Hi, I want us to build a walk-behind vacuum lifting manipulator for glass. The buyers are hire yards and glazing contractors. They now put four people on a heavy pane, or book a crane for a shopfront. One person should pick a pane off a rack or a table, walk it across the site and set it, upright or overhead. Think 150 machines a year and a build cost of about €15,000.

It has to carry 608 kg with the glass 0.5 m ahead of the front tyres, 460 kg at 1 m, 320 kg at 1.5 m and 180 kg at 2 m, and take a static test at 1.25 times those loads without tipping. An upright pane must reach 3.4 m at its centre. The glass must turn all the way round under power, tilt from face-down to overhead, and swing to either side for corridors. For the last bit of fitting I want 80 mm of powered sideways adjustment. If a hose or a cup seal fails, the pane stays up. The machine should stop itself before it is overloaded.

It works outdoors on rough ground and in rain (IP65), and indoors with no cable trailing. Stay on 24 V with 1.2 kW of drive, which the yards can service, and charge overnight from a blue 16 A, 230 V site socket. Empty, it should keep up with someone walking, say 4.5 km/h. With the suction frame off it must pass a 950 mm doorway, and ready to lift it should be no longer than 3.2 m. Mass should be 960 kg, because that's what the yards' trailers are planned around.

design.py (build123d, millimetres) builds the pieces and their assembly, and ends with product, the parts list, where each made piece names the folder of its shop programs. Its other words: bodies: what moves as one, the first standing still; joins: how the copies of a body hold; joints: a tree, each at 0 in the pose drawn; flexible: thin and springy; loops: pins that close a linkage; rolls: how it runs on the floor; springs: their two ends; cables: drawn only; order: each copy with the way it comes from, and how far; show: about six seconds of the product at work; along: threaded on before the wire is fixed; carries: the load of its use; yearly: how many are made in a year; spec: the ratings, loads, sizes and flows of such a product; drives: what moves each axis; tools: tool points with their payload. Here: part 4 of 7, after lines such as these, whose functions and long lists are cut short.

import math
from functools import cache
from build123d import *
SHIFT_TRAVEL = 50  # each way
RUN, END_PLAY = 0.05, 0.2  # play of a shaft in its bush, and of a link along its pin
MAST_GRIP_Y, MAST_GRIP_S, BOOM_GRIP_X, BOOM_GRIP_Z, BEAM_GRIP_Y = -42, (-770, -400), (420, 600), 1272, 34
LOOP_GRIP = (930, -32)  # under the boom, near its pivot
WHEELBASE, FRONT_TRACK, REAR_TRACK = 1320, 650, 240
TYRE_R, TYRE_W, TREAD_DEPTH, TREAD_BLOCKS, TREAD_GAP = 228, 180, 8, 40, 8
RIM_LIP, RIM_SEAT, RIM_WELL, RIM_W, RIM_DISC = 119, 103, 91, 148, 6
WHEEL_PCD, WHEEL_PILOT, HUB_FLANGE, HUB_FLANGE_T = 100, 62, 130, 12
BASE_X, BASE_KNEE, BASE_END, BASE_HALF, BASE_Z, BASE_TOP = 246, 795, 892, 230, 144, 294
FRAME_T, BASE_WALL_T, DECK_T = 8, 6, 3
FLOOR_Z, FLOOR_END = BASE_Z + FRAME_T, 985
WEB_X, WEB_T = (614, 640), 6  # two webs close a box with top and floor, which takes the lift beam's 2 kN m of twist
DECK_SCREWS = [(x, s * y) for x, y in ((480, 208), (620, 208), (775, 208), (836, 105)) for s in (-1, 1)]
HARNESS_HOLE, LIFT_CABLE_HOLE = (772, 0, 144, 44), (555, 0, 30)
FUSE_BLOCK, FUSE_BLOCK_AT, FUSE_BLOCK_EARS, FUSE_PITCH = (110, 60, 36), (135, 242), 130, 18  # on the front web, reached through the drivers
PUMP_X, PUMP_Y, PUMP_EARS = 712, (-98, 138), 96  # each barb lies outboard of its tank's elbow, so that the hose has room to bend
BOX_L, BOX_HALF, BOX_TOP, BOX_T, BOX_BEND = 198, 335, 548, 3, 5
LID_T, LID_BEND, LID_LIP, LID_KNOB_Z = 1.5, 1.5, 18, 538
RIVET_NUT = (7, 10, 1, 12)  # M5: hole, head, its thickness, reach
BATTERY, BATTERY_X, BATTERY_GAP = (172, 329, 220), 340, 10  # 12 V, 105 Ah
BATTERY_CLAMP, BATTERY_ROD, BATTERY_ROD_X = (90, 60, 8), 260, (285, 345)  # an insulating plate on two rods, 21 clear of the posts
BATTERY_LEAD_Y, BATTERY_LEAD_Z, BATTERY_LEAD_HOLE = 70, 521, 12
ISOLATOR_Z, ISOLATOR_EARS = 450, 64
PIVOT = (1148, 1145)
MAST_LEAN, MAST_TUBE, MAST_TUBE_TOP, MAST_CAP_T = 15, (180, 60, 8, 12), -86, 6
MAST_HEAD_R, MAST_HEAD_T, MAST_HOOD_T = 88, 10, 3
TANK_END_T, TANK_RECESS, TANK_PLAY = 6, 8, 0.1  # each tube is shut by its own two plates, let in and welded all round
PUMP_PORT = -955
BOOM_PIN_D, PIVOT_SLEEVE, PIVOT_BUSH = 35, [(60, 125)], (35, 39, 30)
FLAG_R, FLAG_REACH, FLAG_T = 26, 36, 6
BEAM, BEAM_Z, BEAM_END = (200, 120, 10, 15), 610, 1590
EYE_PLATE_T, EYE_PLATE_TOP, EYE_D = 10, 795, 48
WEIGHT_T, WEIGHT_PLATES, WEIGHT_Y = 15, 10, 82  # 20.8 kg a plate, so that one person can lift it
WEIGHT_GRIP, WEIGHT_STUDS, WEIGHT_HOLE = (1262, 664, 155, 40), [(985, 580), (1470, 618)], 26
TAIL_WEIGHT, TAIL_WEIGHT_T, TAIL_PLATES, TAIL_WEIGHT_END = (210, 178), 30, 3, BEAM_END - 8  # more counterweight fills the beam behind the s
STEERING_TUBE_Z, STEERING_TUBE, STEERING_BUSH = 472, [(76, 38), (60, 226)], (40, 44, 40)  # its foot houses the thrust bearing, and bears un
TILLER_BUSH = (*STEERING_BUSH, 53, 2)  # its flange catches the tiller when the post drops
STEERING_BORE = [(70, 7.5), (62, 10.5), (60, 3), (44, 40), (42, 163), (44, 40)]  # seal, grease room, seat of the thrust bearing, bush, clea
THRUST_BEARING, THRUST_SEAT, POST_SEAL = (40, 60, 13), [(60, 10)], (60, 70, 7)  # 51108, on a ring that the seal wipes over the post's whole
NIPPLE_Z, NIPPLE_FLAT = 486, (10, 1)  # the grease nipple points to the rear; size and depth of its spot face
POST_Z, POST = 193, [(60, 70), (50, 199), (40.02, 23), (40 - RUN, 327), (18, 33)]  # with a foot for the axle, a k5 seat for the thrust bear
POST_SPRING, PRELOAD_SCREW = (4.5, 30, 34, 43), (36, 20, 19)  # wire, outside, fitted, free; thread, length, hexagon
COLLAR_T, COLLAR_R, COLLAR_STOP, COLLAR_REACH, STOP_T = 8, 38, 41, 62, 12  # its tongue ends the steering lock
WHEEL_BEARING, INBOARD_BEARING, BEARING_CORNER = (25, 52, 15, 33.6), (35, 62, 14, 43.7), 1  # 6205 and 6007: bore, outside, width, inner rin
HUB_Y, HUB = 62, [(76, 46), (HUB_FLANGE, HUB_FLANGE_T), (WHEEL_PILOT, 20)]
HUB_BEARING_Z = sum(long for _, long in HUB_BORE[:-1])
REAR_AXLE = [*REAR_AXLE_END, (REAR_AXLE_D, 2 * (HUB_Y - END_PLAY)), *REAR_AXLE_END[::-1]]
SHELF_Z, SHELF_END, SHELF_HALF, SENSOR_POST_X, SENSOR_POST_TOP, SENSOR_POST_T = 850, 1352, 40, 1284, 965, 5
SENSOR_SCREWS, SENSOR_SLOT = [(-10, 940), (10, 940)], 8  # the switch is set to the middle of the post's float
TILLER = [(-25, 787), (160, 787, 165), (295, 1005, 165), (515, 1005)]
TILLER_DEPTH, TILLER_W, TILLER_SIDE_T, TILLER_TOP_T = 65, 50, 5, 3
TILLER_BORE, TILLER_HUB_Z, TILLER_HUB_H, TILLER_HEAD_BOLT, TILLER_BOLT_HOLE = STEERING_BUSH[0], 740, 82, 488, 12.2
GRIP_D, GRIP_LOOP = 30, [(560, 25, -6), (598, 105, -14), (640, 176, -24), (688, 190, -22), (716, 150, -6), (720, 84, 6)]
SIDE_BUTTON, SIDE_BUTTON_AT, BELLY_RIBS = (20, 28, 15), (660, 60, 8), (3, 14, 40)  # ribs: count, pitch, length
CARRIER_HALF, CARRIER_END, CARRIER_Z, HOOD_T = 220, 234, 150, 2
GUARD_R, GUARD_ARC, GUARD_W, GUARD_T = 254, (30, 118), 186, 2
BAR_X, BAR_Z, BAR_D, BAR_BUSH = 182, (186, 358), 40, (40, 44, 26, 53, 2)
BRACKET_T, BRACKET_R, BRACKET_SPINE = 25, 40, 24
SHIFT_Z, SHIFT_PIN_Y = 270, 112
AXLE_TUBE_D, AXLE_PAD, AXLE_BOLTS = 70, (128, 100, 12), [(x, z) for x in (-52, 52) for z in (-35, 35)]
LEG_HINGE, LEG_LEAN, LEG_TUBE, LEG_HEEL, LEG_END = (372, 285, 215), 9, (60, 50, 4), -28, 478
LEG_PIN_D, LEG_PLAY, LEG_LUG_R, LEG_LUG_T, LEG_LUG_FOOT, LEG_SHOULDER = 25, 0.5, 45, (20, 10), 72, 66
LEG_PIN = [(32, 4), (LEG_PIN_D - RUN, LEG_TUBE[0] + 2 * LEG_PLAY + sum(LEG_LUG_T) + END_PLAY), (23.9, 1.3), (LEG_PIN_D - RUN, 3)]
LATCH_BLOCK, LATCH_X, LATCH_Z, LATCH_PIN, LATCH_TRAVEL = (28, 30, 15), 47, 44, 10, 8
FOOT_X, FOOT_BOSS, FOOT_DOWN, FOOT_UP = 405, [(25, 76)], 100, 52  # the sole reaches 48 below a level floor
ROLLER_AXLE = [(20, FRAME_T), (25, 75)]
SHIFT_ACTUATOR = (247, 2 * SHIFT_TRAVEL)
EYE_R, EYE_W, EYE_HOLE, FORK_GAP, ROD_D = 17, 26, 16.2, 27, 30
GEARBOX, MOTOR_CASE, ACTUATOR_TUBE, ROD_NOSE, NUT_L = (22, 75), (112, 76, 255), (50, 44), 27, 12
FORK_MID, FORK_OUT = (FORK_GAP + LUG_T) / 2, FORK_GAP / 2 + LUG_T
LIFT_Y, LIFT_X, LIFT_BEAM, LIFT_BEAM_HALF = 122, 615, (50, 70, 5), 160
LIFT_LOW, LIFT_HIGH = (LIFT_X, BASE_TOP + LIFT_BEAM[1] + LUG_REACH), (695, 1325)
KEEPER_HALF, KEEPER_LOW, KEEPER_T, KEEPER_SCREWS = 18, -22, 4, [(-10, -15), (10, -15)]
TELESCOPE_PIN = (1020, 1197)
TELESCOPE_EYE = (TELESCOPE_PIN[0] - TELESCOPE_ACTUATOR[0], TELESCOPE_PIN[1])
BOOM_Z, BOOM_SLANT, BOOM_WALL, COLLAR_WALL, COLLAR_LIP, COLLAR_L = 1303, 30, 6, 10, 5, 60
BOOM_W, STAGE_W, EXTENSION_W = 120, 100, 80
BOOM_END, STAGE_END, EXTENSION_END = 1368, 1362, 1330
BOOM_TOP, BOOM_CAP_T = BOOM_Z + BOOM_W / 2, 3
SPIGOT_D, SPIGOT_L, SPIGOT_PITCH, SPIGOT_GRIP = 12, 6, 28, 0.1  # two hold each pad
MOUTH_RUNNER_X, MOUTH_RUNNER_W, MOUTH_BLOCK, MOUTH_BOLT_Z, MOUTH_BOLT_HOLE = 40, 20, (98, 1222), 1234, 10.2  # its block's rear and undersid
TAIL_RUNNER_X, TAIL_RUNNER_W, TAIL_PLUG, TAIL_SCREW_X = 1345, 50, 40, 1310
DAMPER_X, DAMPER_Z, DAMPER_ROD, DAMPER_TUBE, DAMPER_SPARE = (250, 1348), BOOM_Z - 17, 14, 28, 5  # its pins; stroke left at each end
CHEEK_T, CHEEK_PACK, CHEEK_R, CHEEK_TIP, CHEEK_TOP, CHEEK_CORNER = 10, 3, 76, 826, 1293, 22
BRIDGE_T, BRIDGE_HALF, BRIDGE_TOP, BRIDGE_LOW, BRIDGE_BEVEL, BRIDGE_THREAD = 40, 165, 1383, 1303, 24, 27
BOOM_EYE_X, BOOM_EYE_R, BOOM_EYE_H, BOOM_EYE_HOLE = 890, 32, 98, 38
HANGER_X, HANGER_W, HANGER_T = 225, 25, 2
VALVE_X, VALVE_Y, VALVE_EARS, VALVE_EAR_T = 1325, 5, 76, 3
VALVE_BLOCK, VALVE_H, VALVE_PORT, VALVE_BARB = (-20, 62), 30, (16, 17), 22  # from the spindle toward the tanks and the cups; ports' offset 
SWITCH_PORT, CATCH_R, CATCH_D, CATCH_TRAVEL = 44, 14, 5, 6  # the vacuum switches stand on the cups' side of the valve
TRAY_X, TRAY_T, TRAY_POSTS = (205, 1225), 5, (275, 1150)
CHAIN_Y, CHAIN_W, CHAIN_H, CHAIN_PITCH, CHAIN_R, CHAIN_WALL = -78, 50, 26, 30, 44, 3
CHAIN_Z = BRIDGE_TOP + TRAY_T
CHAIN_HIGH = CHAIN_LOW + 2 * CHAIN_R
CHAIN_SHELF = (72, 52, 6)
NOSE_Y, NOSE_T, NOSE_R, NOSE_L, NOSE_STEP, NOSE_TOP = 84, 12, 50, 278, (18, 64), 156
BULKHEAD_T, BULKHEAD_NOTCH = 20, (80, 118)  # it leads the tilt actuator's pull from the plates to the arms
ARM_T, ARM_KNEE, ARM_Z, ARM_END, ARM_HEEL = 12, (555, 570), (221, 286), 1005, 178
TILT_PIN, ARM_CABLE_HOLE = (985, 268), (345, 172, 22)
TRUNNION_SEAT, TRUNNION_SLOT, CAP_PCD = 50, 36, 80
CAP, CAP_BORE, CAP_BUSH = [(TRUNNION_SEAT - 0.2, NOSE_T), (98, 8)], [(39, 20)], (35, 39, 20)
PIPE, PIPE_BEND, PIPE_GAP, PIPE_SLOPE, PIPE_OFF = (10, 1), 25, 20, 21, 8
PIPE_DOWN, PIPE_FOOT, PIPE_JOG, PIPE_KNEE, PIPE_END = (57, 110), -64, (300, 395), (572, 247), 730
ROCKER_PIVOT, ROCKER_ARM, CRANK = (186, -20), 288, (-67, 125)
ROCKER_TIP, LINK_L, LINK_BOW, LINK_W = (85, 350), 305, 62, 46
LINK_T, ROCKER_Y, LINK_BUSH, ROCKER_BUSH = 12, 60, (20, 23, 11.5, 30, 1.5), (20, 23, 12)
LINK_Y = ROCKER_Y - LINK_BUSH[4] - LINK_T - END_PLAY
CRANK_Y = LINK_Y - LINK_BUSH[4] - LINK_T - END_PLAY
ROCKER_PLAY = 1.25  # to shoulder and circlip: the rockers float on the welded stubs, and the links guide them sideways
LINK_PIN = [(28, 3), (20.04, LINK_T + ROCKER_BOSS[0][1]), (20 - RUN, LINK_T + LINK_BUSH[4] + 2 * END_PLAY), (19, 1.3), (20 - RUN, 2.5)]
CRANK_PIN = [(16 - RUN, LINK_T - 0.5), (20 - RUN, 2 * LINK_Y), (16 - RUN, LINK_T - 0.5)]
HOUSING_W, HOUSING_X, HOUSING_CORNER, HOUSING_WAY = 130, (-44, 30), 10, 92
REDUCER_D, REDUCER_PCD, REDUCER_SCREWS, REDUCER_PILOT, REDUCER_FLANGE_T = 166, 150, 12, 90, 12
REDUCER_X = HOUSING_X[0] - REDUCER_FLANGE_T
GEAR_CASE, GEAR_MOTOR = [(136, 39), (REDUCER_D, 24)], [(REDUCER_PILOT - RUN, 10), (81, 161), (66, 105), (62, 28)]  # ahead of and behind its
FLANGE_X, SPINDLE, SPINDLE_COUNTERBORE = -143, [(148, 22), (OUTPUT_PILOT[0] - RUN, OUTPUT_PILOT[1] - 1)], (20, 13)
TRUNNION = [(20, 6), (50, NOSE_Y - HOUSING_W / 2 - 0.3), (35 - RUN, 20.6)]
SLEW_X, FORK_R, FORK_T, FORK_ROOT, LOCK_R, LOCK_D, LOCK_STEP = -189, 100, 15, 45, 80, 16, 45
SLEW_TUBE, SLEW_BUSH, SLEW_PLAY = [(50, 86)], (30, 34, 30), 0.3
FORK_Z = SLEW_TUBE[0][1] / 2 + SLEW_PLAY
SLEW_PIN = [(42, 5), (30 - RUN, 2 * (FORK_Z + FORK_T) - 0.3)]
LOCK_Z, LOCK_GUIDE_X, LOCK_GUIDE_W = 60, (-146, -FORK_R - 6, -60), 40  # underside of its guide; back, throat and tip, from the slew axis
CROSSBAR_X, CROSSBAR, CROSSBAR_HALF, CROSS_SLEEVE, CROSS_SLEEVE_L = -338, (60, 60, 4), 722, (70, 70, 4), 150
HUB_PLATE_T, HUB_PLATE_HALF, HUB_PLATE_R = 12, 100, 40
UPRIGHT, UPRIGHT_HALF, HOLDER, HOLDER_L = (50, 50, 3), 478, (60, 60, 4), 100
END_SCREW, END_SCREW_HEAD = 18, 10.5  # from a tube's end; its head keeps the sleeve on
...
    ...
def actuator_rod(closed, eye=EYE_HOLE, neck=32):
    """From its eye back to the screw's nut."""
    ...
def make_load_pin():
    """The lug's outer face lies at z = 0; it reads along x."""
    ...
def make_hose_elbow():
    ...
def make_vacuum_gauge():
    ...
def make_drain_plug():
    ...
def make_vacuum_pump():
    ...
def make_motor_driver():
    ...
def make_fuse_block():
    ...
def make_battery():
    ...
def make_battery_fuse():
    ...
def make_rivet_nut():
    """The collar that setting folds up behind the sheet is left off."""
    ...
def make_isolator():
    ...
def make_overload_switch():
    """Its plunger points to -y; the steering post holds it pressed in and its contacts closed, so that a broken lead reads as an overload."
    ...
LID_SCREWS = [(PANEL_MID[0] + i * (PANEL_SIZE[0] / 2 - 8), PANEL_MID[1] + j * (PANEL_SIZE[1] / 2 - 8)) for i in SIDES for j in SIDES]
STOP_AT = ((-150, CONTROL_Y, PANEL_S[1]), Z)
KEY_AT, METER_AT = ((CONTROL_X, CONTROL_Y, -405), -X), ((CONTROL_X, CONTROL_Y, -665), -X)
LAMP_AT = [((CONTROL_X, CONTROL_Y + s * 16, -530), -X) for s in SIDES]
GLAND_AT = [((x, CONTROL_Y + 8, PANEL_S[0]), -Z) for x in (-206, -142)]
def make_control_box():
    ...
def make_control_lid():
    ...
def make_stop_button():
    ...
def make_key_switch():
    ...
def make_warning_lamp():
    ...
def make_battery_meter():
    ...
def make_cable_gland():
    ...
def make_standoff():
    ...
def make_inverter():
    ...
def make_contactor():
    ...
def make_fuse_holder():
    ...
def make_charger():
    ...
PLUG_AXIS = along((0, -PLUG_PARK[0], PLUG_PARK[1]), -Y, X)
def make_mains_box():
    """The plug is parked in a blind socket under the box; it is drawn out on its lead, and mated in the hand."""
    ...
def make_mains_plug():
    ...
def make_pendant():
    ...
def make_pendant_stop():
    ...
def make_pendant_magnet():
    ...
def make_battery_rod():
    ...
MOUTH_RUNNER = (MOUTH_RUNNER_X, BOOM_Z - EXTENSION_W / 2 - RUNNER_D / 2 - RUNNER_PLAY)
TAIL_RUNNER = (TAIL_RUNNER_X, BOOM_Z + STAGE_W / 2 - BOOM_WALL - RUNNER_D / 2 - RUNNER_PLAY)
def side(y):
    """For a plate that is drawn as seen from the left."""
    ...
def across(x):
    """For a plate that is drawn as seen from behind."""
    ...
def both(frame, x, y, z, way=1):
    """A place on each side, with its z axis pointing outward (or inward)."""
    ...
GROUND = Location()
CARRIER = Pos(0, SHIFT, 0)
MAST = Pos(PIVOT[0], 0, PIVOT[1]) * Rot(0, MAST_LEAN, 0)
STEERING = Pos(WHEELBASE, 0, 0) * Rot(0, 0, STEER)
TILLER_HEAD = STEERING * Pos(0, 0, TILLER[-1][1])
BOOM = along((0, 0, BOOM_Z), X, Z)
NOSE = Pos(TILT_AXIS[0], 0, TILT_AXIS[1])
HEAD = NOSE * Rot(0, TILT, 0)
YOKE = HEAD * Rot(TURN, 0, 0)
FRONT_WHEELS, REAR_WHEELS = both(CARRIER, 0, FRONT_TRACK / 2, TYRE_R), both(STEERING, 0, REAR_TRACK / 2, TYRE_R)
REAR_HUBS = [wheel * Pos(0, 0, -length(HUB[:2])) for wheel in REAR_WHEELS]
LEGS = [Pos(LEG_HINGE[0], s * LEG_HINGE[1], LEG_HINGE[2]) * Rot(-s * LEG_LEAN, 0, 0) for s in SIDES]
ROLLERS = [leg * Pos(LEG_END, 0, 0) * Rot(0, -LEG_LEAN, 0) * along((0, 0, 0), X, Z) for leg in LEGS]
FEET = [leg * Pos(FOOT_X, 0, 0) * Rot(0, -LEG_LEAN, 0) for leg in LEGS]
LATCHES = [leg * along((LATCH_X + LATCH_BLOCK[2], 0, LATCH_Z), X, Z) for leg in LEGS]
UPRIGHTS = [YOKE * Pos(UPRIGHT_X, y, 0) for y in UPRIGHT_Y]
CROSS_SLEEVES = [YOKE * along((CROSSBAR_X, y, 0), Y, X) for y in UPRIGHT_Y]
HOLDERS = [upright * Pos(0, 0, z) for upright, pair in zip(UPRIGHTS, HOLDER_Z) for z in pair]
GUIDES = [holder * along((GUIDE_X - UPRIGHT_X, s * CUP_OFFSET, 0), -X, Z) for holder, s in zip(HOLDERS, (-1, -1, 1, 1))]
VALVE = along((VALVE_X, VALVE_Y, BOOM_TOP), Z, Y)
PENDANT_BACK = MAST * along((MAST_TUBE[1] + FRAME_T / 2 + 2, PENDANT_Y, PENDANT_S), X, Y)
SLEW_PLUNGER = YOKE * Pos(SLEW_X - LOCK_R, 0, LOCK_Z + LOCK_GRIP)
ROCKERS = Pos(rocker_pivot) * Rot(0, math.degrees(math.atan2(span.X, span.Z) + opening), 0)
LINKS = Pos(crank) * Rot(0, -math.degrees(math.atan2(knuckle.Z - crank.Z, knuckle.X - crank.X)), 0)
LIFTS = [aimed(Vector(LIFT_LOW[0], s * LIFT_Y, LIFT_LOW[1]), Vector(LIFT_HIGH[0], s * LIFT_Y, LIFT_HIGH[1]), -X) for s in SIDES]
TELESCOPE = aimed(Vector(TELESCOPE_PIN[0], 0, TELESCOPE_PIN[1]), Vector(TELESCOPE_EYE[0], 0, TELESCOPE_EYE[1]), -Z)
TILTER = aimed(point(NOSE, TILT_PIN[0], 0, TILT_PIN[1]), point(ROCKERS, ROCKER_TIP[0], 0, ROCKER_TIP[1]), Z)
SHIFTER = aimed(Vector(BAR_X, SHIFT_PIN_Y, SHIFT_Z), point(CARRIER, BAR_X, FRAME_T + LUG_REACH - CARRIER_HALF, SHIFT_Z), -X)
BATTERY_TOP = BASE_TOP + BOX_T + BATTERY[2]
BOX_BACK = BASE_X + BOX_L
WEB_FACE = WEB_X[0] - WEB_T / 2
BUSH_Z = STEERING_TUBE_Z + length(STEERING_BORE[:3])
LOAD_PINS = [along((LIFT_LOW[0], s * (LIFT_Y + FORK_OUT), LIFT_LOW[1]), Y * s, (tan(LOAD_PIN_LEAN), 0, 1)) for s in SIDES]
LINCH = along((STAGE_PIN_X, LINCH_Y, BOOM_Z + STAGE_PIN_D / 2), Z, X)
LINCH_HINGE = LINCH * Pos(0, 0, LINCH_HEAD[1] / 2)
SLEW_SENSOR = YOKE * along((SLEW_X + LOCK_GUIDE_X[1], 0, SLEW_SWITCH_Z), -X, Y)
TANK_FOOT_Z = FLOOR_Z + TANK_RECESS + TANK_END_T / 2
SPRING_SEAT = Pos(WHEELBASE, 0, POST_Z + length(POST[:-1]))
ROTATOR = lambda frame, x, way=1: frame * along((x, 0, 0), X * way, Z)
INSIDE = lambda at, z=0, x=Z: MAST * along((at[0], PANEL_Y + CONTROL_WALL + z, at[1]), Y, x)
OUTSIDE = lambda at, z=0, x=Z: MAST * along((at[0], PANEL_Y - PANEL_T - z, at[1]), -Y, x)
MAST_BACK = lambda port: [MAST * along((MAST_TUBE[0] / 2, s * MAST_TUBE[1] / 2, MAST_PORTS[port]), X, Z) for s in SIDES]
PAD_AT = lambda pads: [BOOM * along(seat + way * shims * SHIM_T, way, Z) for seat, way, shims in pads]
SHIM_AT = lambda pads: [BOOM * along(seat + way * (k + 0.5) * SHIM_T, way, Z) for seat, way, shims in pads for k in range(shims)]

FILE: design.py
CLAMPS = [NOSE * along((x, -PIPE_OFF - (NOSE_Y + NOSE_T if x < NOSE_L else ARM_Y + ARM_T), z), -Y, X) * Rot(0, 0, PIPE_SLOPE * (x < PIPE_KNEE[0])) for x, z in CLAMP_AT]
TEES = [YOKE * Pos(CROSSBAR_X, s * TEE_Y, CROSSBAR[1] / 2 + HUB_PLATE_T) * Rot(0, 0, 90 + 90 * s) for s in SIDES]
FLIP = Rot(180, 0, 0)
CLAMP_STUD = 20

AT = {
    # chassis weldment
    "Base floor": [Pos(0, 0, BASE_Z + FRAME_T / 2)],
    "Base wall": [Pos(0, 0, (FLOOR_Z + BASE_TOP - FRAME_T) / 2) * turn for turn in (FLIP, GROUND)],
    "Base top": [Pos(0, 0, BASE_TOP - FRAME_T / 2)],
    "Base web": [across(x) for x in WEB_X],
    "Front plate": [across(BASE_X - FRAME_T / 2)],
    "Shift bracket": [side(s * (CARRIER_HALF - FRAME_T - SHIFT_TRAVEL - BAR_BUSH[4] - BRACKET_T / 2)) for s in SIDES],
    "Shift lug": [Pos(BAR_X, SHIFT_PIN_Y, SHIFT_Z + s * FORK_MID) * Rot(0, 0, 90) for s in SIDES],
    "Lift beam": [along((LIFT_X, 0, BASE_TOP + LIFT_BEAM[1] / 2), Y, X)],
    "Lift lug": [Pos(LIFT_LOW[0], 0, LIFT_LOW[1]) * side(s * LIFT_Y + k * FORK_MID) for s in SIDES for k in SIDES],
    "Battery box": [GROUND],
    "Box back": [across(BOX_BACK - BOX_T / 2)],
    "Box end": [side(s * (BOX_HALF + BOX_T / 2)) for s in SIDES],
    "Mast tube": [MAST * Pos(0, s * MAST_TUBE[1] / 2, 0) for s in SIDES],
    "Tank head": [MAST * Pos(0, s * MAST_TUBE[1] / 2, MAST_TUBE_TOP - TANK_RECESS - TANK_END_T / 2) for s in SIDES],
    "Tank foot": [Pos(mast_face(TANK_FOOT_Z, 0), s * MAST_TUBE[1] / 2, TANK_FOOT_Z) for s in SIDES],
    "Mast cap": [MAST * Pos(0, 0, MAST_TUBE_TOP + MAST_CAP_T / 2)],
    "Mast head": [MAST * side(s * (MAST_TUBE[1] - MAST_HEAD_T / 2)) for s in SIDES],
    "Mast hood": [MAST * side(0)],
    "Pivot sleeve": [MAST * along((0, -length(PIVOT_SLEEVE) / 2, 0), Y)],
    "Rear beam": [along((0, 0, BEAM_Z), X, Z)],
    "Eye plate": [across(BEAM_END + EYE_PLATE_T / 2)],
    "Tail weight": [Pos(TAIL_WEIGHT_END, 0, BEAM_Z - BEAM[0] / 2 + BEAM[2]) * side((k - (TAIL_PLATES - 1) / 2) * TAIL_WEIGHT_T) for k in range(TAIL_PLATES)],
    "Steering tube": [Pos(WHEELBASE, 0, STEERING_TUBE_Z)],
    "Steering stop": [across(WHEELBASE - COLLAR_STOP - STOP_T / 2)],
    "Weight stud": [along((x, s * BEAM[1] / 2, z), Y * s) for s in SIDES for x, z in WEIGHT_STUDS],
    "Sensor shelf": [Pos(0, 0, SHELF_Z + FRAME_T / 2)],
    "Sensor post": [across(SENSOR_POST_X - SENSOR_POST_T / 2)],
    "Sensor rib": [side(0)],
    "Charger panel": [MAST],
    "Inlet roof": [MAST * Pos(INLET_ROOF_AT[0], PANEL_Y - PANEL_T, INLET_ROOF_AT[1])],
    "Pendant arm": [MAST * along((MAST_TUBE[1], 0, PENDANT_ARM_S), X, Y)],
    "Pendant holder": [MAST * along((MAST_TUBE[1] + FRAME_T / 2, PENDANT_Y, PENDANT_S), Z, -Y)],
    "Pendant ledge": [MAST * along((MAST_TUBE[1] + FRAME_T / 2, PENDANT_Y, PENDANT_S - (PENDANT[1] + PENDANT_LEDGE_T) / 2), Z, -Y)],
    "Upper leg lug": [leg * Pos(0, 0, LUG_Z + LEG_LUG_T[0] / 2) * turn for leg, turn in zip(LEGS, (GROUND, FLIP))],
    "Lower leg lug": [leg * Pos(0, 0, -LUG_Z - LEG_LUG_T[1] / 2) * turn for leg, turn in zip(LEGS, (GROUND, FLIP))],
    # on the chassis
    "Bar bush": [at for z in BAR_Z for at in both(GROUND, BAR_X, CARRIER_HALF - FRAME_T - SHIFT_TRAVEL - BAR_BUSH[4], z)],
    "Pivot bush": both(MAST, 0, length(PIVOT_SLEEVE) / 2, 0),
    "Steering bush": [along((WHEELBASE, 0, BUSH_Z), -Z)],
    "Tiller bush": [Pos(WHEELBASE, 0, STEERING_TUBE_Z + length(STEERING_TUBE))],
    "Thrust washer": [Pos(WHEELBASE, 0, BUSH_Z - 4.5)],
    "Post seal": [Pos(WHEELBASE, 0, STEERING_TUBE_Z + STEERING_BORE[0][1] - POST_SEAL[2])],
    "Grease nipple": [along((WHEELBASE + STEERING_TUBE[0][0] / 2 - NIPPLE_FLAT[1], 0, NIPPLE_Z), X)],
    "Deck": [Pos(0, 0, BASE_TOP + DECK_T / 2) * turn for turn in (FLIP, GROUND)],
    "Deck screw": [Pos(x, y, BASE_TOP + DECK_T) for x, y in DECK_SCREWS],
    "Motor driver": [Pos(x, y, FLOOR_Z) for x, y in DRIVER_AT],
    "Driver screw": [Pos(x, y, FLOOR_Z + 3) for x, y in DRIVER_SCREWS],
    "Fuse block": [along((WEB_FACE, *FUSE_BLOCK_AT), -X, Y)],
    "Fuse block screw": [along((WEB_FACE - 3, y, z), -X) for y, z in FUSE_BLOCK_SCREWS],
    "Vacuum pump": [Pos(PUMP_X, y, FLOOR_Z) for y in PUMP_Y],
    "Pump screw": [Pos(x, y, FLOOR_Z + 6) for x, y in PUMP_SCREWS],
    "Tank elbow": [MAST * along((-MAST_TUBE[0] / 2, s * MAST_TUBE[1] / 2, PUMP_PORT), -X, Y * s) for s in SIDES] + MAST_BACK("hose"),
    "Vacuum gauge": MAST_BACK("gauge"),
    "Drain plug": MAST_BACK("drain"),
    "Battery": [Pos(BATTERY_X, s * (BATTERY[1] + BATTERY_GAP) / 2, BASE_TOP + BOX_T) for s in SIDES],
    "Battery fuse": [Pos(BATTERY_X + 50, -(BATTERY[1] + BATTERY_GAP) / 2 - 125, BATTERY_TOP + 14)],
    "Battery clamp": [Pos(0, 0, BATTERY_TOP + BATTERY_CLAMP[2] / 2)],
    "Battery rod": [Pos(x, 0, BASE_TOP - FRAME_T - 2 + BATTERY_ROD) for x in BATTERY_ROD_X],
    "Battery washer": [Pos(x, 0, BATTERY_TOP + BATTERY_CLAMP[2]) for x in BATTERY_ROD_X],
    "Battery nut": [Pos(x, 0, BATTERY_TOP + BATTERY_CLAMP[2] + 2) for x in BATTERY_ROD_X],
    "Box nut": [along((BASE_X, 0, LID_KNOB_Z), -X), *[along((BOX_BACK, y, z), X) for y, z in ((0, LID_KNOB_Z), *ears((0, ISOLATOR_Z), ISOLATOR_EARS))]],
    "Box lid": [Pos(BASE_X + BOX_L / 2, 0, BOX_TOP)],
    "Lid knob": [along((BASE_X + BOX_L / 2 + s * (BOX_L / 2 + LID_BEND + LID_T), 0, LID_KNOB_Z), X * s) for s in SIDES],
    "Battery grommet": [along((BOX_BACK - BOX_T, s * BATTERY_LEAD_Y, BATTERY_LEAD_Z), X) for s in SIDES],
    "Deck grommet": [Pos(*LIFT_CABLE_HOLE[:2], BASE_TOP)],
    "Harness grommet": [Pos(*HARNESS_HOLE[:2], BASE_TOP)],
    "Roof grommet": [MAST * Pos(*MAINS_LEAD_AT, INLET_ROOF_AT[1] - INLET_ROOF[2] / 2)],
    "Cord grip": [*[MAST * along((-MAST_TUBE[0] / 2, MAST_GRIP_Y, s), -X, Y) for s in MAST_GRIP_S], along((LIFT_X, BEAM_GRIP_Y, BASE_TOP + LIFT_BEAM[1]), Z, Y),
                  *[along((x, -BOOM_W / 2, BOOM_GRIP_Z), -Y, Z) for x in BOOM_GRIP_X], along((*LOOP_GRIP, HANGER_TOP), -Z, Y)],
    "Isolator": [along((BOX_BACK + RIVET_NUT[2], 0, ISOLATOR_Z), X, -Z)],
    "Isolator screw": [along((BOX_BACK + RIVET_NUT[2] + 5, 0, ISOLATOR_Z + s * ISOLATOR_EARS / 2), X) for s in SIDES],
    "Counterweight": [side(s * (WEIGHT_Y + (k + 0.5) * WEIGHT_T)) for s in SIDES for k in range(WEIGHT_PLATES)],
    "Weight washer": [along((x, s * (WEIGHT_Y + WEIGHT_PLATES * WEIGHT_T), z), Y * s) for s in SIDES for x, z in WEIGHT_STUDS],
    "Weight screw": [along((x, s * (WEIGHT_Y + WEIGHT_PLATES * WEIGHT_T + 3), z), Y * s) for s in SIDES for x, z in WEIGHT_STUDS],
    "Post spring": [SPRING_SEAT],
    "Preload screw": [SPRING_SEAT * Pos(0, 0, POST_SPRING[2])],
    "Overload switch": [along((SENSOR_POST_X, 0, SENSOR_SCREWS[0][1]), X, Y)],
    "Switch screw": [along((SENSOR_POST_X + 20, y, z), X) for y, z in SENSOR_SCREWS],
    "Switch nut": [along((SENSOR_POST_X - SENSOR_POST_T, y, z), -X, Z) for y, z in SENSOR_SCREWS],
    "Pendant": [PENDANT_BACK],
    "Pendant stop": [PENDANT_BACK * along((0, PENDANT[1] / 2, PENDANT[2] / 2), Y)],
    "Pendant magnet": [PENDANT_BACK],
    "Leg pin": [leg * Pos(0, 0, -LUG_Z - LEG_LUG_T[1] - LEG_PIN[0][1]) for leg in LEGS],
    "Leg circlip": [leg * Pos(0, 0, LUG_Z + LEG_LUG_T[0] + END_PLAY + RUN) for leg in LEGS],
    "Lift foot bolt": LOAD_PINS,
    "Load pin keeper": [Pos(LIFT_LOW[0], 0, LIFT_LOW[1]) * side(s * (LIFT_Y + FORK_OUT + KEEPER_T / 2)) for s in SIDES],
    "Keeper screw": [at for x, z in KEEPER_SCREWS for at in both(GROUND, LIFT_LOW[0] + x, LIFT_Y + FORK_OUT + KEEPER_T, LIFT_LOW[1] + z)],
    "Shift motor": [SHIFTER[0]],
    "Shift tube": [SHIFTER[0]],
    "Shift case bolt": [Pos(SHIFTER[0].position) * along((0, 0, -FORK_OUT), -Z)],
    "Shift case nut": [Pos(SHIFTER[0].position) * Pos(0, 0, FORK_OUT)],
    # control box
    "Control box": [MAST],
    "Control lid": [MAST],
    "Control lid screw": [INSIDE(at, CONTROL_DEPTH + CONTROL_LID - CONTROL_WALL) for at in LID_SCREWS],
    "Standoff": [INSIDE(at) for at in BOARD_SCREWS],
    "Logic board": [INSIDE(BOARD_AT, STANDOFF_H, X)],
    "Board screw": [INSIDE(at, STANDOFF_H + BOARD[2]) for at in BOARD_SCREWS],
    "Inverter": [INSIDE(INVERTER_AT)],
    "Contactor": [INSIDE(CONTACTOR_AT)],
    "Main fuse": [INSIDE(FUSE_AT)],
    "Inside screw": [INSIDE(at, 3) for at in INSIDE_SCREWS],
    "Stop button": [MAST * along(*STOP_AT)],
    "Key switch": [MAST * along(*KEY_AT, Z)],
    "Battery meter": [MAST * along(*METER_AT)],
    "Warning lamp": [MAST * along(*at) for at in LAMP_AT],
    "Panel nut": [MAST * along(Vector(at) - way * CONTROL_WALL, -way) for at, way in (STOP_AT, KEY_AT, METER_AT, *LAMP_AT)],
    "Cable gland": [MAST * along(*at, X) for at in GLAND_AT],
    "Gland nut": [MAST * along(Vector(at) - way * CONTROL_WALL, -way) for at, way in GLAND_AT],
    "Charger": [OUTSIDE(CHARGER_AT)],
    "Mains inlet": [OUTSIDE(INLET_AT, 0, X)],
    "Mains plug": [OUTSIDE(INLET_AT, 0, X) * PLUG_AXIS],
    "Earth tag": [OUTSIDE(EARTH_AT)],
    "Earth screw": [OUTSIDE(EARTH_AT, EARTH_TAG[2])],
    "Outside screw": [OUTSIDE(at, OUTSIDE_EAR) for at in OUTSIDE_SCREWS],
    # carrier and front wheels
    "Carrier side": [CARRIER * side(s * (CARRIER_HALF - FRAME_T / 2)) for s in SIDES],
    "Hood": [CARRIER * side(0)],
    "Mudguard": [CARRIER * Pos(0, 0, TYRE_R) * side(s * (CARRIER_HALF + GUARD_W / 2)) for s in SIDES],
    "Carrier lug": [Pos(SHIFTER[1].position) * Pos(0, 0, s * FORK_MID) for s in SIDES],
    "Shift rod": [SHIFTER[1]],
    "Shift rod bolt": [Pos(SHIFTER[1].position) * along((0, 0, -FORK_OUT), -Z)],
    "Shift rod nut": [Pos(SHIFTER[1].position) * Pos(0, 0, FORK_OUT)],
    "Guide bar": [CARRIER * along((BAR_X, -CARRIER_HALF, z), Y) for z in BAR_Z],
    "Bar washer": [at for z in BAR_Z for at in both(CARRIER, BAR_X, CARRIER_HALF, z)],
    "Bar bolt": [at for z in BAR_Z for at in both(CARRIER, BAR_X, CARRIER_HALF + 3, z)],
    "Transaxle": [CARRIER * Pos(0, 0, TYRE_R) * side(0)],
    "Axle bolt": [at for x, z in AXLE_BOLTS for at in both(CARRIER, x, CARRIER_HALF, TYRE_R + z)],
    "Half shaft": [wheel * Pos(0, 0, -length(HALF_SHAFT[:3])) for wheel in FRONT_WHEELS],
    "Rim": FRONT_WHEELS + REAR_WHEELS,
    "Tyre": FRONT_WHEELS + REAR_WHEELS,
    "Wheel bolt": [wheel * Pos(x, y, RIM_DISC) for wheel in FRONT_WHEELS + REAR_WHEELS for x, y in bolt_circle(WHEEL_PCD)],
    # steering
    "Steering post": [STEERING * Pos(0, 0, POST_Z)],
    "Post collar": [STEERING * Pos(0, 0, COLLAR_Z + COLLAR_T / 2)],
    "Rear axle": [STEERING * along((0, -length(REAR_AXLE) / 2, TYRE_R), Y)],
    "Thrust seat": [STEERING * Pos(0, 0, COLLAR_Z + COLLAR_T)],
    "Thrust race": [STEERING * Pos(0, 0, THRUST_Z)],
    "Rear hub": REAR_HUBS,
    "Inboard bearing inner": REAR_HUBS,
    "Inboard bearing outer": REAR_HUBS,
    "Bearing inner": [hub * Pos(0, 0, HUB_BEARING_Z) for hub in REAR_HUBS],
    "Bearing outer": [hub * Pos(0, 0, HUB_BEARING_Z) for hub in REAR_HUBS],
    "Axle washer": [wheel * Pos(0, 0, HUB[2][1]) for wheel in REAR_WHEELS],
    "Axle nut": [wheel * Pos(0, 0, HUB[2][1] + 3) for wheel in REAR_WHEELS],

    "Tiller hub": [STEERING * Pos(0, 0, TILLER_HUB_Z)],
    "Tiller side": [STEERING * side(s * (TILLER_W + TILLER_SIDE_T) / 2) for s in SIDES],
    "Tiller top": [STEERING * side(0)],
    "Tiller bolt": [both(STEERING, x, TILLER_W / 2 + TILLER_SIDE_T, z)[1] for x, z in ((0, TILLER[0][1]), (TILLER_HEAD_BOLT, TILLER[-1][1]))],
    "Tiller nut": [both(STEERING, x, TILLER_W / 2 + TILLER_SIDE_T, z)[0] for x, z in ((0, TILLER[0][1]), (TILLER_HEAD_BOLT, TILLER[-1][1]))],
    "Tiller head": [TILLER_HEAD],
    "Throttle": [TILLER_HEAD * Pos(GRIP_LOOP[-1][0], 0, GRIP_LOOP[-1][2]) * side(s * (GRIP_LOOP[-1][1] - 7)) for s in SIDES],
    "Belly button": [TILLER_HEAD],
    "Side button": both(TILLER_HEAD, *SIDE_BUTTON_AT),
    # legs
    "Leg tube": [leg * along((0, 0, 0), X, Z) for leg in LEGS],
    "Leg sleeve": [leg * Pos(0, 0, -LEG_TUBE[0] / 2) for leg in LEGS],
    "Leg end": [roller * Pos(0, 0, FRAME_T / 2) for roller in ROLLERS],
    "Roller axle": ROLLERS,
    "Foot boss": [foot * Pos(0, 0, -length(FOOT_BOSS) / 2) for foot in FEET],
    "Latch block": [leg * across(LATCH_X + LATCH_BLOCK[2] / 2) for leg in LEGS],
    "Latch body": LATCHES,
    "Latch pin": LATCHES,
    "Roller": [roller * Pos(0, 0, FRAME_T + 0.5) for roller in ROLLERS],
    "Roller washer": [roller * Pos(0, 0, length(ROLLER_AXLE)) for roller in ROLLERS],
    "Roller screw": [roller * Pos(0, 0, length(ROLLER_AXLE) + 3) for roller in ROLLERS],
    "Levelling foot": FEET,
    "Foot knob": [foot * Pos(0, 0, length(FOOT_BOSS) / 2 + FOOT_DOWN) for foot in FEET],
    # lift actuators
    "Lift motor": [case for case, _ in LIFTS],
    "Lift tube": [case for case, _ in LIFTS],
    "Lift rod": [rod for _, rod in LIFTS],
    # outer boom
    "Boom tube": [BOOM],
    "Boom collar": [BOOM],
    "Boom cap": [BOOM * Pos(0, 0, BOOM_END + BOOM_CAP_T / 2)],
    "Cheek packer": [side(s * (CHEEK_Y - CHEEK_PACK / 2)) for s in SIDES],
    "Cheek": [side(s * (CHEEK_Y + CHEEK_T / 2)) for s in SIDES],
    "Cheek boss": both(GROUND, TELESCOPE_PIN[0], FORK_GAP / 2, TELESCOPE_PIN[1]),
    "Lift bridge": [across(LIFT_HIGH[0])],
    "Boom eye": [Pos(0, 0, BOOM_TOP) * across(BOOM_EYE_X)],
    "Tray post": [across(x) for x in TRAY_POSTS],
    "Chain tray": [Pos(0, 0, BRIDGE_TOP + TRAY_T / 2)],
    "Hanger block": [across(HANGER_X)],
    "Hanger strap": [across(HANGER_X)],
    "Hanger screw": both(GROUND, HANGER_X, ACTUATOR_TUBE[1] / 2 + 0.5 + HANGER_T, HANGER_SCREW_Z),
    "Boom pad": PAD_AT([BOOM_PAD]),
    "Boom shim": SHIM_AT([BOOM_PAD]),
    "Boom guide screw": [BOOM * along(*guide) for guide in BOOM_GUIDES],
    "Boom pin": [along((PIVOT[0], -CHEEK_Y - CHEEK_T - FLAG_T, PIVOT[1]), Y)],
    "Pin flag": [Pos(PIVOT[0], 0, PIVOT[1]) * side(-CHEEK_Y - CHEEK_T - FLAG_T / 2)],
    "Flag screw": [along((PIVOT[0], -CHEEK_Y - CHEEK_T - FLAG_T, PIVOT[1] + FLAG_REACH), -Y)],
    "Lift head bolt": both(GROUND, LIFT_HIGH[0], BRIDGE_HALF, LIFT_HIGH[1]),
    "Telescope motor": [TELESCOPE[0]],
    "Telescope tube": [TELESCOPE[0]],
    "Telescope case bolt": both(GROUND, TELESCOPE_PIN[0], CHEEK_Y + CHEEK_T, TELESCOPE_PIN[1])[:1],
    "Telescope case nut": both(GROUND, TELESCOPE_PIN[0], CHEEK_Y + CHEEK_T, TELESCOPE_PIN[1])[1:],
    "Release valve": [VALVE],
    "Valve lever": [VALVE],
    "Valve catch": [VALVE * Pos(0, -CATCH_R, 0)],
    "Vacuum switch": [VALVE * Pos(s * VALVE_PORT[0], SWITCH_PORT, VALVE_H) for s in SIDES],
    "Valve screw": [Pos(x, y, BOOM_TOP + VALVE_EAR_T) for x, y in VALVE_SCREWS],
    "Chain lower run": [Pos(0, CHAIN_Y, CHAIN_Z)],
    "Lower chain screw": [Pos(x, y, CHAIN_Z + CHAIN_WALL) for x, y in FIXED_CHAIN_SCREWS],
    # first stage
    "Stage tube": [BOOM],
    "Stage collar": [BOOM],
    "Stage lug": [Pos(TELESCOPE_EYE[0], 0, TELESCOPE_EYE[1]) * side(s * FORK_MID) * Rot(0, 0, 180) for s in SIDES],
    "Stage pad": PAD_AT(STAGE_TAIL_PADS),
    "Stage shim": SHIM_AT(STAGE_TAIL_PADS),
    "Mouth pad": PAD_AT([STAGE_PAD]),
    "Mouth shim": SHIM_AT([STAGE_PAD]),
    "Mouth block": [side(0)],
    "Mouth roller": [Pos(MOUTH_RUNNER[0], 0, MOUTH_RUNNER[1]) * side(0)],
    "Mouth block bolt": both(GROUND, TELESCOPE_EYE[0], FORK_OUT, MOUTH_BOLT_Z)[:1],
    "Mouth block nut": both(GROUND, TELESCOPE_EYE[0], FORK_OUT, MOUTH_BOLT_Z)[1:],
    "Stage guide screw": [BOOM * along(*guide) for guide in STAGE_GUIDES],
    "Telescope rod": [TELESCOPE[1]],
    "Telescope rod bolt": both(GROUND, TELESCOPE_EYE[0], FORK_OUT, TELESCOPE_EYE[1])[:1],
    "Telescope rod nut": both(GROUND, TELESCOPE_EYE[0], FORK_OUT, TELESCOPE_EYE[1])[1:],
    "Damper tube": [along((DAMPER_X[1], 0, DAMPER_Z), -X, Z)],
    "Damper tube pin": [along((DAMPER_X[1], 0, DAMPER_Z), Y, X)],
    "Stage pin": [along((STAGE_PIN_X, -STAGE_PIN_END, BOOM_Z), Y, Z)],
    "Linch pin": [LINCH],
    "Linch ring": [LINCH_HINGE * Rot(LINCH_LEAN, 0, 0)],
    # second stage and nose
    "Extension tube": [BOOM],
    "Extension pad": PAD_AT(EXTENSION_TAIL_PADS),
    "Extension shim": SHIM_AT(EXTENSION_TAIL_PADS),
    "Extension stop": [Pos(EXTENSION_STOP_X, 0, BOOM_Z + EXTENSION_W / 2 - SPIGOT_L)],
    "Tail block": [side(0)],
    "Tail roller": [Pos(TAIL_RUNNER[0], 0, TAIL_RUNNER[1]) * side(0)],
    "Tail block screw": both(GROUND, TAIL_SCREW_X, EXTENSION_W / 2, BOOM_Z),
    "Damper rod": [along((DAMPER_X[0], 0, DAMPER_Z), X, Z)],
    "Damper rod pin": [along((DAMPER_X[0], 0, DAMPER_Z), Y, X)],
    "Bulkhead": [NOSE * across(NOSE_L + BULKHEAD_T / 2)],
    "Nose plate": [NOSE * side(s * (NOSE_Y + NOSE_T / 2)) for s in SIDES],
    "Nose arm": [NOSE * side(s * (ARM_Y + ARM_T / 2)) for s in SIDES],
    "Arm spacer": both(NOSE, TILT_PIN[0], FORK_GAP / 2, TILT_PIN[1]),
    "Arm sleeve": [NOSE * along((TILT_PIN[0], -ARM_Y, TILT_PIN[1]), Y)],
    "Rocker stub": both(NOSE, ROCKER_PIVOT[0], NOSE_Y + NOSE_T, ROCKER_PIVOT[1], -1),
    "Chain shelf": [Pos(0, 0, CHAIN_HIGH - CHAIN_H / 2 - CHAIN_SHELF[2] / 2)],
    "Stub circlip": both(NOSE, ROCKER_PIVOT[0], ROCKER_Y - ROCKER_PLAY - RUN, ROCKER_PIVOT[1], -1),
    "Trunnion cap": both(NOSE, 0, NOSE_Y, 0),
    "Cap bush": both(NOSE, 0, NOSE_Y + length(CAP), 0),
    "Cap screw": [at for x, z in bolt_circle(CAP_PCD) for at in both(NOSE, x, NOSE_Y + length(CAP), z)],
    "Tilt case bolt": both(NOSE, TILT_PIN[0], ARM_Y + ARM_T, TILT_PIN[1])[:1],
    "Tilt case nut": both(NOSE, TILT_PIN[0], ARM_Y + ARM_T, TILT_PIN[1])[1:],
    "Front pipe": [NOSE],
    "Rear pipe": [NOSE],
    "Clamp base": CLAMPS,
    "Clamp cap": [clamp * FLIP for clamp in CLAMPS],
    "Clamp screw": [clamp * Pos(0, 0, PIPE_OFF) for clamp in CLAMPS],
    "Hose coupling": [NOSE * Pos(pipe_path(k)[0]) * Pos(0, 0, 12) for k in (0, 1)],
    "Cable duct": [NOSE * side(-ARM_Y - ARM_T)],
    "Chain upper run": [Pos(0, CHAIN_Y, 0)],
    "Upper chain screw": [Pos(x, y, CHAIN_HIGH - CHAIN_H / 2 + 2.5) for x, y in MOVING_CHAIN_SCREWS],
    # tilt linkage
    "Tilt motor": [TILTER[0]],
    "Tilt tube": [TILTER[0]],
    "Tilt rod": [TILTER[1]],
    "Rocker": [ROCKERS * side(s * (ROCKER_Y + LINK_T / 2)) for s in SIDES],
    "Rocker boss": both(ROCKERS, 0, ROCKER_Y + LINK_T, ROCKER_ARM),
    "Rocker spacer": both(ROCKERS, ROCKER_TIP[0], FORK_GAP / 2, ROCKER_TIP[1]),
    "Rocker bush": both(ROCKERS, 0, ROCKER_Y + LINK_T, 0),
    "Eye sleeve": [ROCKERS * along((ROCKER_TIP[0], -ROCKER_Y, ROCKER_TIP[1]), Y)],
    "Rocker bolt": both(ROCKERS, ROCKER_TIP[0], ROCKER_Y + LINK_T, ROCKER_TIP[1])[:1],
    "Rocker nut": both(ROCKERS, ROCKER_TIP[0], ROCKER_Y + LINK_T, ROCKER_TIP[1])[1:],
    "Link pin": both(ROCKERS, 0, ROCKER_Y + length(LINK_PIN[:2]), ROCKER_ARM, -1),
    "Link circlip": both(ROCKERS, 0, LINK_Y - 0.25, ROCKER_ARM, -1),
    "Tilt link": [LINKS * side(s * (LINK_Y + LINK_T / 2)) for s in SIDES],
    "Link bush": both(LINKS, LINK_L, LINK_Y + LINK_T, 0),
    "Crank pin": [LINKS * along((0, -length(CRANK_PIN) / 2, 0), Y)],
    "Crank washer": both(LINKS, 0, LINK_Y + LINK_T, 0),
    "Crank screw": both(LINKS, 0, LINK_Y + LINK_T + 2, 0),
    # rotator
    "Rotator housing": [ROTATOR(HEAD, HOUSING_X[0])],
    "Reducer flange": [ROTATOR(HEAD, REDUCER_X + REDUCER_FLANGE_T / 2)],
    "Trunnion": both(HEAD, 0, HOUSING_W / 2 - TRUNNION[0][1], 0),
    "Crank lug": [HEAD * side(s * (CRANK_Y + LINK_T / 2)) for s in SIDES],
    "Crank bush": both(HEAD, CRANK[0], CRANK_Y + LINK_T, CRANK[1]),
    "Trunnion washer": both(HEAD, 0, HOUSING_W / 2 + length(TRUNNION[1:]), 0),
    "Trunnion screw": both(HEAD, 0, HOUSING_W / 2 + length(TRUNNION[1:]) + 3, 0),
    "Gear motor": [ROTATOR(HEAD, REDUCER_X)],
    "Gear motor screw": [ROTATOR(HEAD, REDUCER_X - GEAR_CASE[1][1], -1) * Pos(*at) for at in REDUCER_HOLES],
    "Gear shaft": [ROTATOR(YOKE, FLANGE_X + SPINDLE[0][1])],
    "Spindle": [ROTATOR(YOKE, FLANGE_X)],
    "Spindle screw": [ROTATOR(YOKE, FLANGE_X + SPINDLE_COUNTERBORE[1], -1) * Pos(*at) for at in OUTPUT_HOLES],
    "Slew fork": [YOKE * Pos(SLEW_X, 0, s * (FORK_Z + FORK_T / 2)) for s in SIDES],
    "Slew pin": [YOKE * along((SLEW_X, 0, FORK_Z + FORK_T + SLEW_PIN[0][1]), -Z)],
    "Slew washer": [YOKE * along((SLEW_X, 0, -FORK_Z - FORK_T), -Z)],
    "Slew screw": [YOKE * along((SLEW_X, 0, -FORK_Z - FORK_T - 3), -Z)],
    # yoke
    "Crossbar": [YOKE * along((CROSSBAR_X, 0, 0), Y, X)],
    "Hub plate": [YOKE * Pos(SLEW_X, 0, s * (CROSSBAR[1] + HUB_PLATE_T) / 2) for s in SIDES],
    "Lock guide": [YOKE * Pos(SLEW_X, 0, 0) * side(0)],
    "Slew lock body": [SLEW_PLUNGER],
    "Slew lock pin": [SLEW_PLUNGER],
    "Slew switch": [SLEW_SENSOR],
    "Slew switch nut": [SLEW_SENSOR * Pos(0, 0, LOCK_GUIDE_X[1] - LOCK_GUIDE_X[0])],
    "Slew tube": [YOKE * Pos(SLEW_X, 0, -length(SLEW_TUBE) / 2)],
    "Slew bush": [YOKE * along((SLEW_X, 0, s * length(SLEW_TUBE) / 2), Z * s) for s in SIDES],
    "Crossbar plug": both(YOKE, CROSSBAR_X, CROSSBAR_HALF, 0),
    "Crossbar stop": [YOKE * along((CROSSBAR_X - CROSSBAR[0] / 2, s * (CROSSBAR_HALF - END_SCREW), 0), -X) for s in SIDES],
    "Hose tee": TEES,
    "Tee screw": [tee * Pos(0, 0, 16) for tee in TEES],
    "Cross sleeve": CROSS_SLEEVES,
    "Upright": UPRIGHTS,
    "Sleeve nut": [at * along((CROSS_SLEEVE[0] / 2, 0, 0), X) for at in CROSS_SLEEVES],
    "Sleeve knob": [at * along((CROSSBAR[0] / 2 + CLAMP_STUD, 0, 0), X) for at in CROSS_SLEEVES],
    "Upright plug": [at * along((0, 0, s * UPRIGHT_HALF), Z * s, X) for at in UPRIGHTS for s in (1, -1)],
    "Upright stop": [at * along((-UPRIGHT[0] / 2, 0, s * (UPRIGHT_HALF - END_SCREW)), -X) for at in UPRIGHTS for s in (1, -1)],
    "Holder sleeve": HOLDERS,
    "Stem guide": GUIDES,
    "Holder nut": [at * along((HOLDER[0] / 2, 0, 0), X) for at in HOLDERS],
    "Holder knob": [at * along((UPRIGHT[0] / 2 + CLAMP_STUD, 0, 0), X) for at in HOLDERS],
    "Cup spring": [at * Pos(0, 0, GUIDE[0][1]) for at in GUIDES],
    "Cup stem": [at * Pos(0, 0, -STEM[0][1]) for at in GUIDES],
    "Cup plate": [at * Pos(0, 0, STEM[1][1]) for at in GUIDES],
    "Cup seal": [at * Pos(0, 0, STEM[1][1]) for at in GUIDES],
    "Cup elbow": [at * along((0, 0, -STEM[0][1]), -Z, X) for at in GUIDES],
}


def copies(name, piece):
    return [at * piece for at in AT[name]]


if __name__ == "__main__":
    assembly = Compound(children=[
        *copies("Base floor", make_base_floor()),  # Base floor
        *copies("Base wall", make_base_wall()),  # Base wall
        *copies("Base top", make_base_top()),  # Base top
        *copies("Base web", make_base_web()),  # Base web
        *copies("Front plate", make_front_plate()),  # Front plate
        *copies("Shift bracket", make_shift_bracket()),  # Shift bracket
        *copies("Shift lug", make_shift_lug()),  # Shift lug
        *copies("Lift beam", make_lift_beam()),  # Lift beam
        *copies("Lift lug", make_lift_lug()),  # Lift lug
        *copies("Battery box", make_battery_box()),  # Battery box
        *copies("Box back", make_box_back()),  # Box back
        *copies("Box end", make_box_end()),  # Box end
        *copies("Mast tube", make_mast_tube()),  # Mast tube
        *copies("Tank head", make_tank_head()),  # Tank head
        *copies("Tank foot", make_tank_foot()),  # Tank foot
        *copies("Mast cap", make_mast_cap()),  # Mast cap
        *copies("Mast head", make_mast_head()),  # Mast head
        *copies("Mast hood", make_mast_hood()),  # Mast hood
        *copies("Pivot sleeve", make_pivot_sleeve()),  # Pivot sleeve
        *copies("Rear beam", make_rear_beam()),  # Rear beam
        *copies("Eye plate", make_eye_plate()),  # Eye plate
        *copies("Tail weight", make_tail_weight()),  # Tail weight
        *copies("Steering tube", make_steering_tube()),  # Steering tube
        *copies("Steering stop", make_steering_stop()),  # Steering stop
        *copies("Weight stud", make_weight_stud()),  # Weight stud
        *copies("Sensor shelf", make_sensor_shelf()),  # Sensor shelf
        *copies("Sensor post", make_sensor_post()),  # Sensor post
        *copies("Sensor rib", make_sensor_rib()),  # Sensor rib
        *copies("Charger panel", make_charger_panel()),  # Charger panel
        *copies("Inlet roof", make_inlet_roof()),  # Inlet roof
        *copies("Pendant arm", make_pendant_arm()),  # Pendant arm
        *copies("Pendant holder", make_pendant_holder()),  # Pendant holder
        *copies("Pendant ledge", make_pendant_ledge()),  # Pendant ledge
        *copies("Upper leg lug", make_upper_leg_lug()),  # Upper leg lug
        *copies("Lower leg lug", make_lower_leg_lug()),  # Lower leg lug
        *copies("Bar bush", bush(*BAR_BUSH)),  # Bar bush
        *copies("Pivot bush", bush(*PIVOT_BUSH)),  # Pivot bush
        *copies("Steering bush", bush(*STEERING_BUSH)),  # Steering bush
        *copies("Tiller bush", bush(*TILLER_BUSH)),  # Tiller bush
        *copies("Thrust washer", ring(42, THRUST_BEARING[1], 4.5)),  # Thrust washer
        *copies("Post seal", make_post_seal()),  # Post seal
        *copies("Grease nipple", make_grease_nipple()),  # Grease nipple
        *copies("Deck", make_deck()),  # Deck
        *copies("Deck screw", button_screw(6, 10)),  # Deck screw
        *copies("Motor driver", make_motor_driver()),  # Motor driver
        *copies("Driver screw", button_screw(4, 10)),  # Driver screw
        *copies("Fuse block", make_fuse_block()),  # Fuse block
        *copies("Fuse block screw", button_screw(4, 10)),  # Fuse block screw
        *copies("Vacuum pump", make_vacuum_pump()),  # Vacuum pump
        *copies("Pump screw", button_screw(6, 12)),  # Pump screw
        *copies("Tank elbow", make_hose_elbow()),  # Tank elbow
        *copies("Vacuum gauge", make_vacuum_gauge()),  # Vacuum gauge
        *copies("Drain plug", make_drain_plug()),  # Drain plug
        *copies("Battery", make_battery()),  # Battery
        *copies("Battery fuse", make_battery_fuse()),  # Battery fuse
        *copies("Battery clamp", make_battery_clamp()),  # Battery clamp
        *copies("Battery rod", make_battery_rod()),  # Battery rod
        *copies("Battery washer", ring(8.4, 24, 2)),  # Battery washer
        *copies("Battery nut", nut(8)),  # Battery nut
        *copies("Box nut", make_rivet_nut()),  # Box nut
        *copies("Box lid", make_box_lid()),  # Box lid
        *copies("Lid knob", star_knob(25, 5, 16)),  # Lid knob
        *copies("Battery grommet", grommet(BATTERY_LEAD_HOLE, BATTERY_LEAD_HOLE, BOX_T, 1)),  # Battery grommet
        *copies("Deck grommet", grommet(LIFT_CABLE_HOLE[2], LIFT_CABLE_HOLE[2], DECK_T)),  # Deck grommet
        *copies("Harness grommet", grommet(*HARNESS_HOLE[2:], DECK_T)),  # Harness grommet
        *copies("Roof grommet", grommet(BATTERY_LEAD_HOLE, BATTERY_LEAD_HOLE, INLET_ROOF[2], 1)),  # Roof grommet
        *copies("Cord grip", make_cord_grip()),  # Cord grip
        *copies("Isolator", make_isolator()),  # Isolator
        *copies("Isolator screw", button_screw(5, 20)),  # Isolator screw
        *copies("Counterweight", make_counterweight()),  # Counterweight
        *copies("Weight washer", ring(10.5, 40, 3)),  # Weight washer
        *copies("Weight screw", button_screw(10, 20)),  # Weight screw
        *copies("Post spring", make_post_spring()),  # Post spring
        *copies("Preload screw", make_preload_screw()),  # Preload screw
        *copies("Overload switch", make_overload_switch()),  # Overload switch
        *copies("Switch screw", cap_screw(4, 30)),  # Switch screw
        *copies("Switch nut", nut(4)),  # Switch nut
        *copies("Pendant", make_pendant()),  # Pendant
        *copies("Pendant stop", make_pendant_stop()),  # Pendant stop
        *copies("Pendant magnet", make_pendant_magnet()),  # Pendant magnet
        *copies("Leg pin", make_leg_pin()),  # Leg pin
        *copies("Leg circlip", circlip(LEG_PIN[2][0], 1.2, 3)),  # Leg circlip
        *copies("Lift foot bolt", make_load_pin()),  # Lift foot bolt
        *copies("Load pin keeper", make_load_pin_keeper()),  # Load pin keeper
        *copies("Keeper screw", button_screw(6, 12)),  # Keeper screw
        *copies("Shift motor", actuator_motor()),  # Shift motor
        *copies("Shift tube", actuator_tube(*SHIFT_ACTUATOR)),  # Shift tube
        *copies("Shift case bolt", hex_bolt(16, 70)),  # Shift case bolt
        *copies("Shift case nut", nut(16)),  # Shift case nut
        *copies("Control box", make_control_box()),  # Control box
        *copies("Control lid", make_control_lid()),  # Control lid
        *copies("Control lid screw", button_screw(4, 20)),  # Control lid screw
        *copies("Standoff", make_standoff()),  # Standoff
        *copies("Logic board", make_logic_board()),  # Logic board
        *copies("Board screw", button_screw(3, 6)),  # Board screw
        *copies("Inverter", make_inverter()),  # Inverter
        *copies("Contactor", make_contactor()),  # Contactor
        *copies("Main fuse", make_fuse_holder()),  # Main fuse
        *copies("Inside screw", button_screw(4, 10)),  # Inside screw
        *copies("Stop button", make_stop_button()),  # Stop button
        *copies("Key switch", make_key_switch()),  # Key switch
        *copies("Battery meter", make_battery_meter()),  # Battery meter
        *copies("Warning lamp", make_warning_lamp()),  # Warning lamp
        *copies("Panel nut", ring(22, 29, 6)),  # Panel nut
        *copies("Cable gland", make_cable_gland()),  # Cable gland
        *copies("Gland nut", ring(GLAND_D, 50, 7)),  # Gland nut
        *copies("Charger", make_charger()),  # Charger
        *copies("Mains inlet", make_mains_box()),  # Mains inlet
        *copies("Mains plug", make_mains_plug()),  # Mains plug

        *copies("Earth tag", ring(*EARTH_TAG)),  # Earth tag
        *copies("Earth screw", button_screw(4, 6)),  # Earth screw
        *copies("Outside screw", button_screw(4, 10)),  # Outside screw
        *copies("Carrier side", make_carrier_side()),  # Carrier side
        *copies("Hood", make_hood()),  # Hood
        *copies("Mudguard", make_mudguard()),  # Mudguard
        *copies("Carrier lug", make_short_lug()),  # Carrier lug
        *copies("Shift rod", actuator_rod(SHIFT_ACTUATOR[0])),  # Shift rod
        *copies("Shift rod bolt", hex_bolt(16, 70)),  # Shift rod bolt
        *copies("Shift rod nut", nut(16)),  # Shift rod nut
        *copies("Guide bar", make_guide_bar()),  # Guide bar
        *copies("Bar washer", ring(13, 50, 3)),  # Bar washer
        *copies("Bar bolt", hex_bolt(12, 25)),  # Bar bolt
        *copies("Transaxle", make_transaxle()),  # Transaxle
        *copies("Axle bolt", hex_bolt(10, 20)),  # Axle bolt
        *copies("Half shaft", make_half_shaft()),  # Half shaft
        *copies("Rim", make_rim()),  # Rim
        *copies("Tyre", make_tyre()),  # Tyre
        *copies("Wheel bolt", hex_bolt(12, 20)),  # Wheel bolt
        *copies("Steering post", make_steering_post()),  # Steering post
        *copies("Post collar", make_post_collar()),  # Post collar
        *copies("Rear axle", make_rear_axle()),  # Rear axle
        *copies("Thrust seat", make_thrust_seat()),  # Thrust seat
        *copies("Thrust race", make_thrust_race()),  # Thrust race
        *copies("Rear hub", make_rear_hub()),  # Rear hub
        *copies("Inboard bearing inner", inner_race(*INBOARD_BEARING)),  # Inboard bearing inner
        *copies("Inboard bearing outer", outer_race(*INBOARD_BEARING)),  # Inboard bearing outer
        *copies("Bearing inner", inner_race(*WHEEL_BEARING)),  # Bearing inner
        *copies("Bearing outer", outer_race(*WHEEL_BEARING)),  # Bearing outer
        *copies("Axle washer", ring(21, 37, 3)),  # Axle washer
        *copies("Axle nut", nut(20)),  # Axle nut
        *copies("Tiller hub", make_tiller_hub()),  # Tiller hub
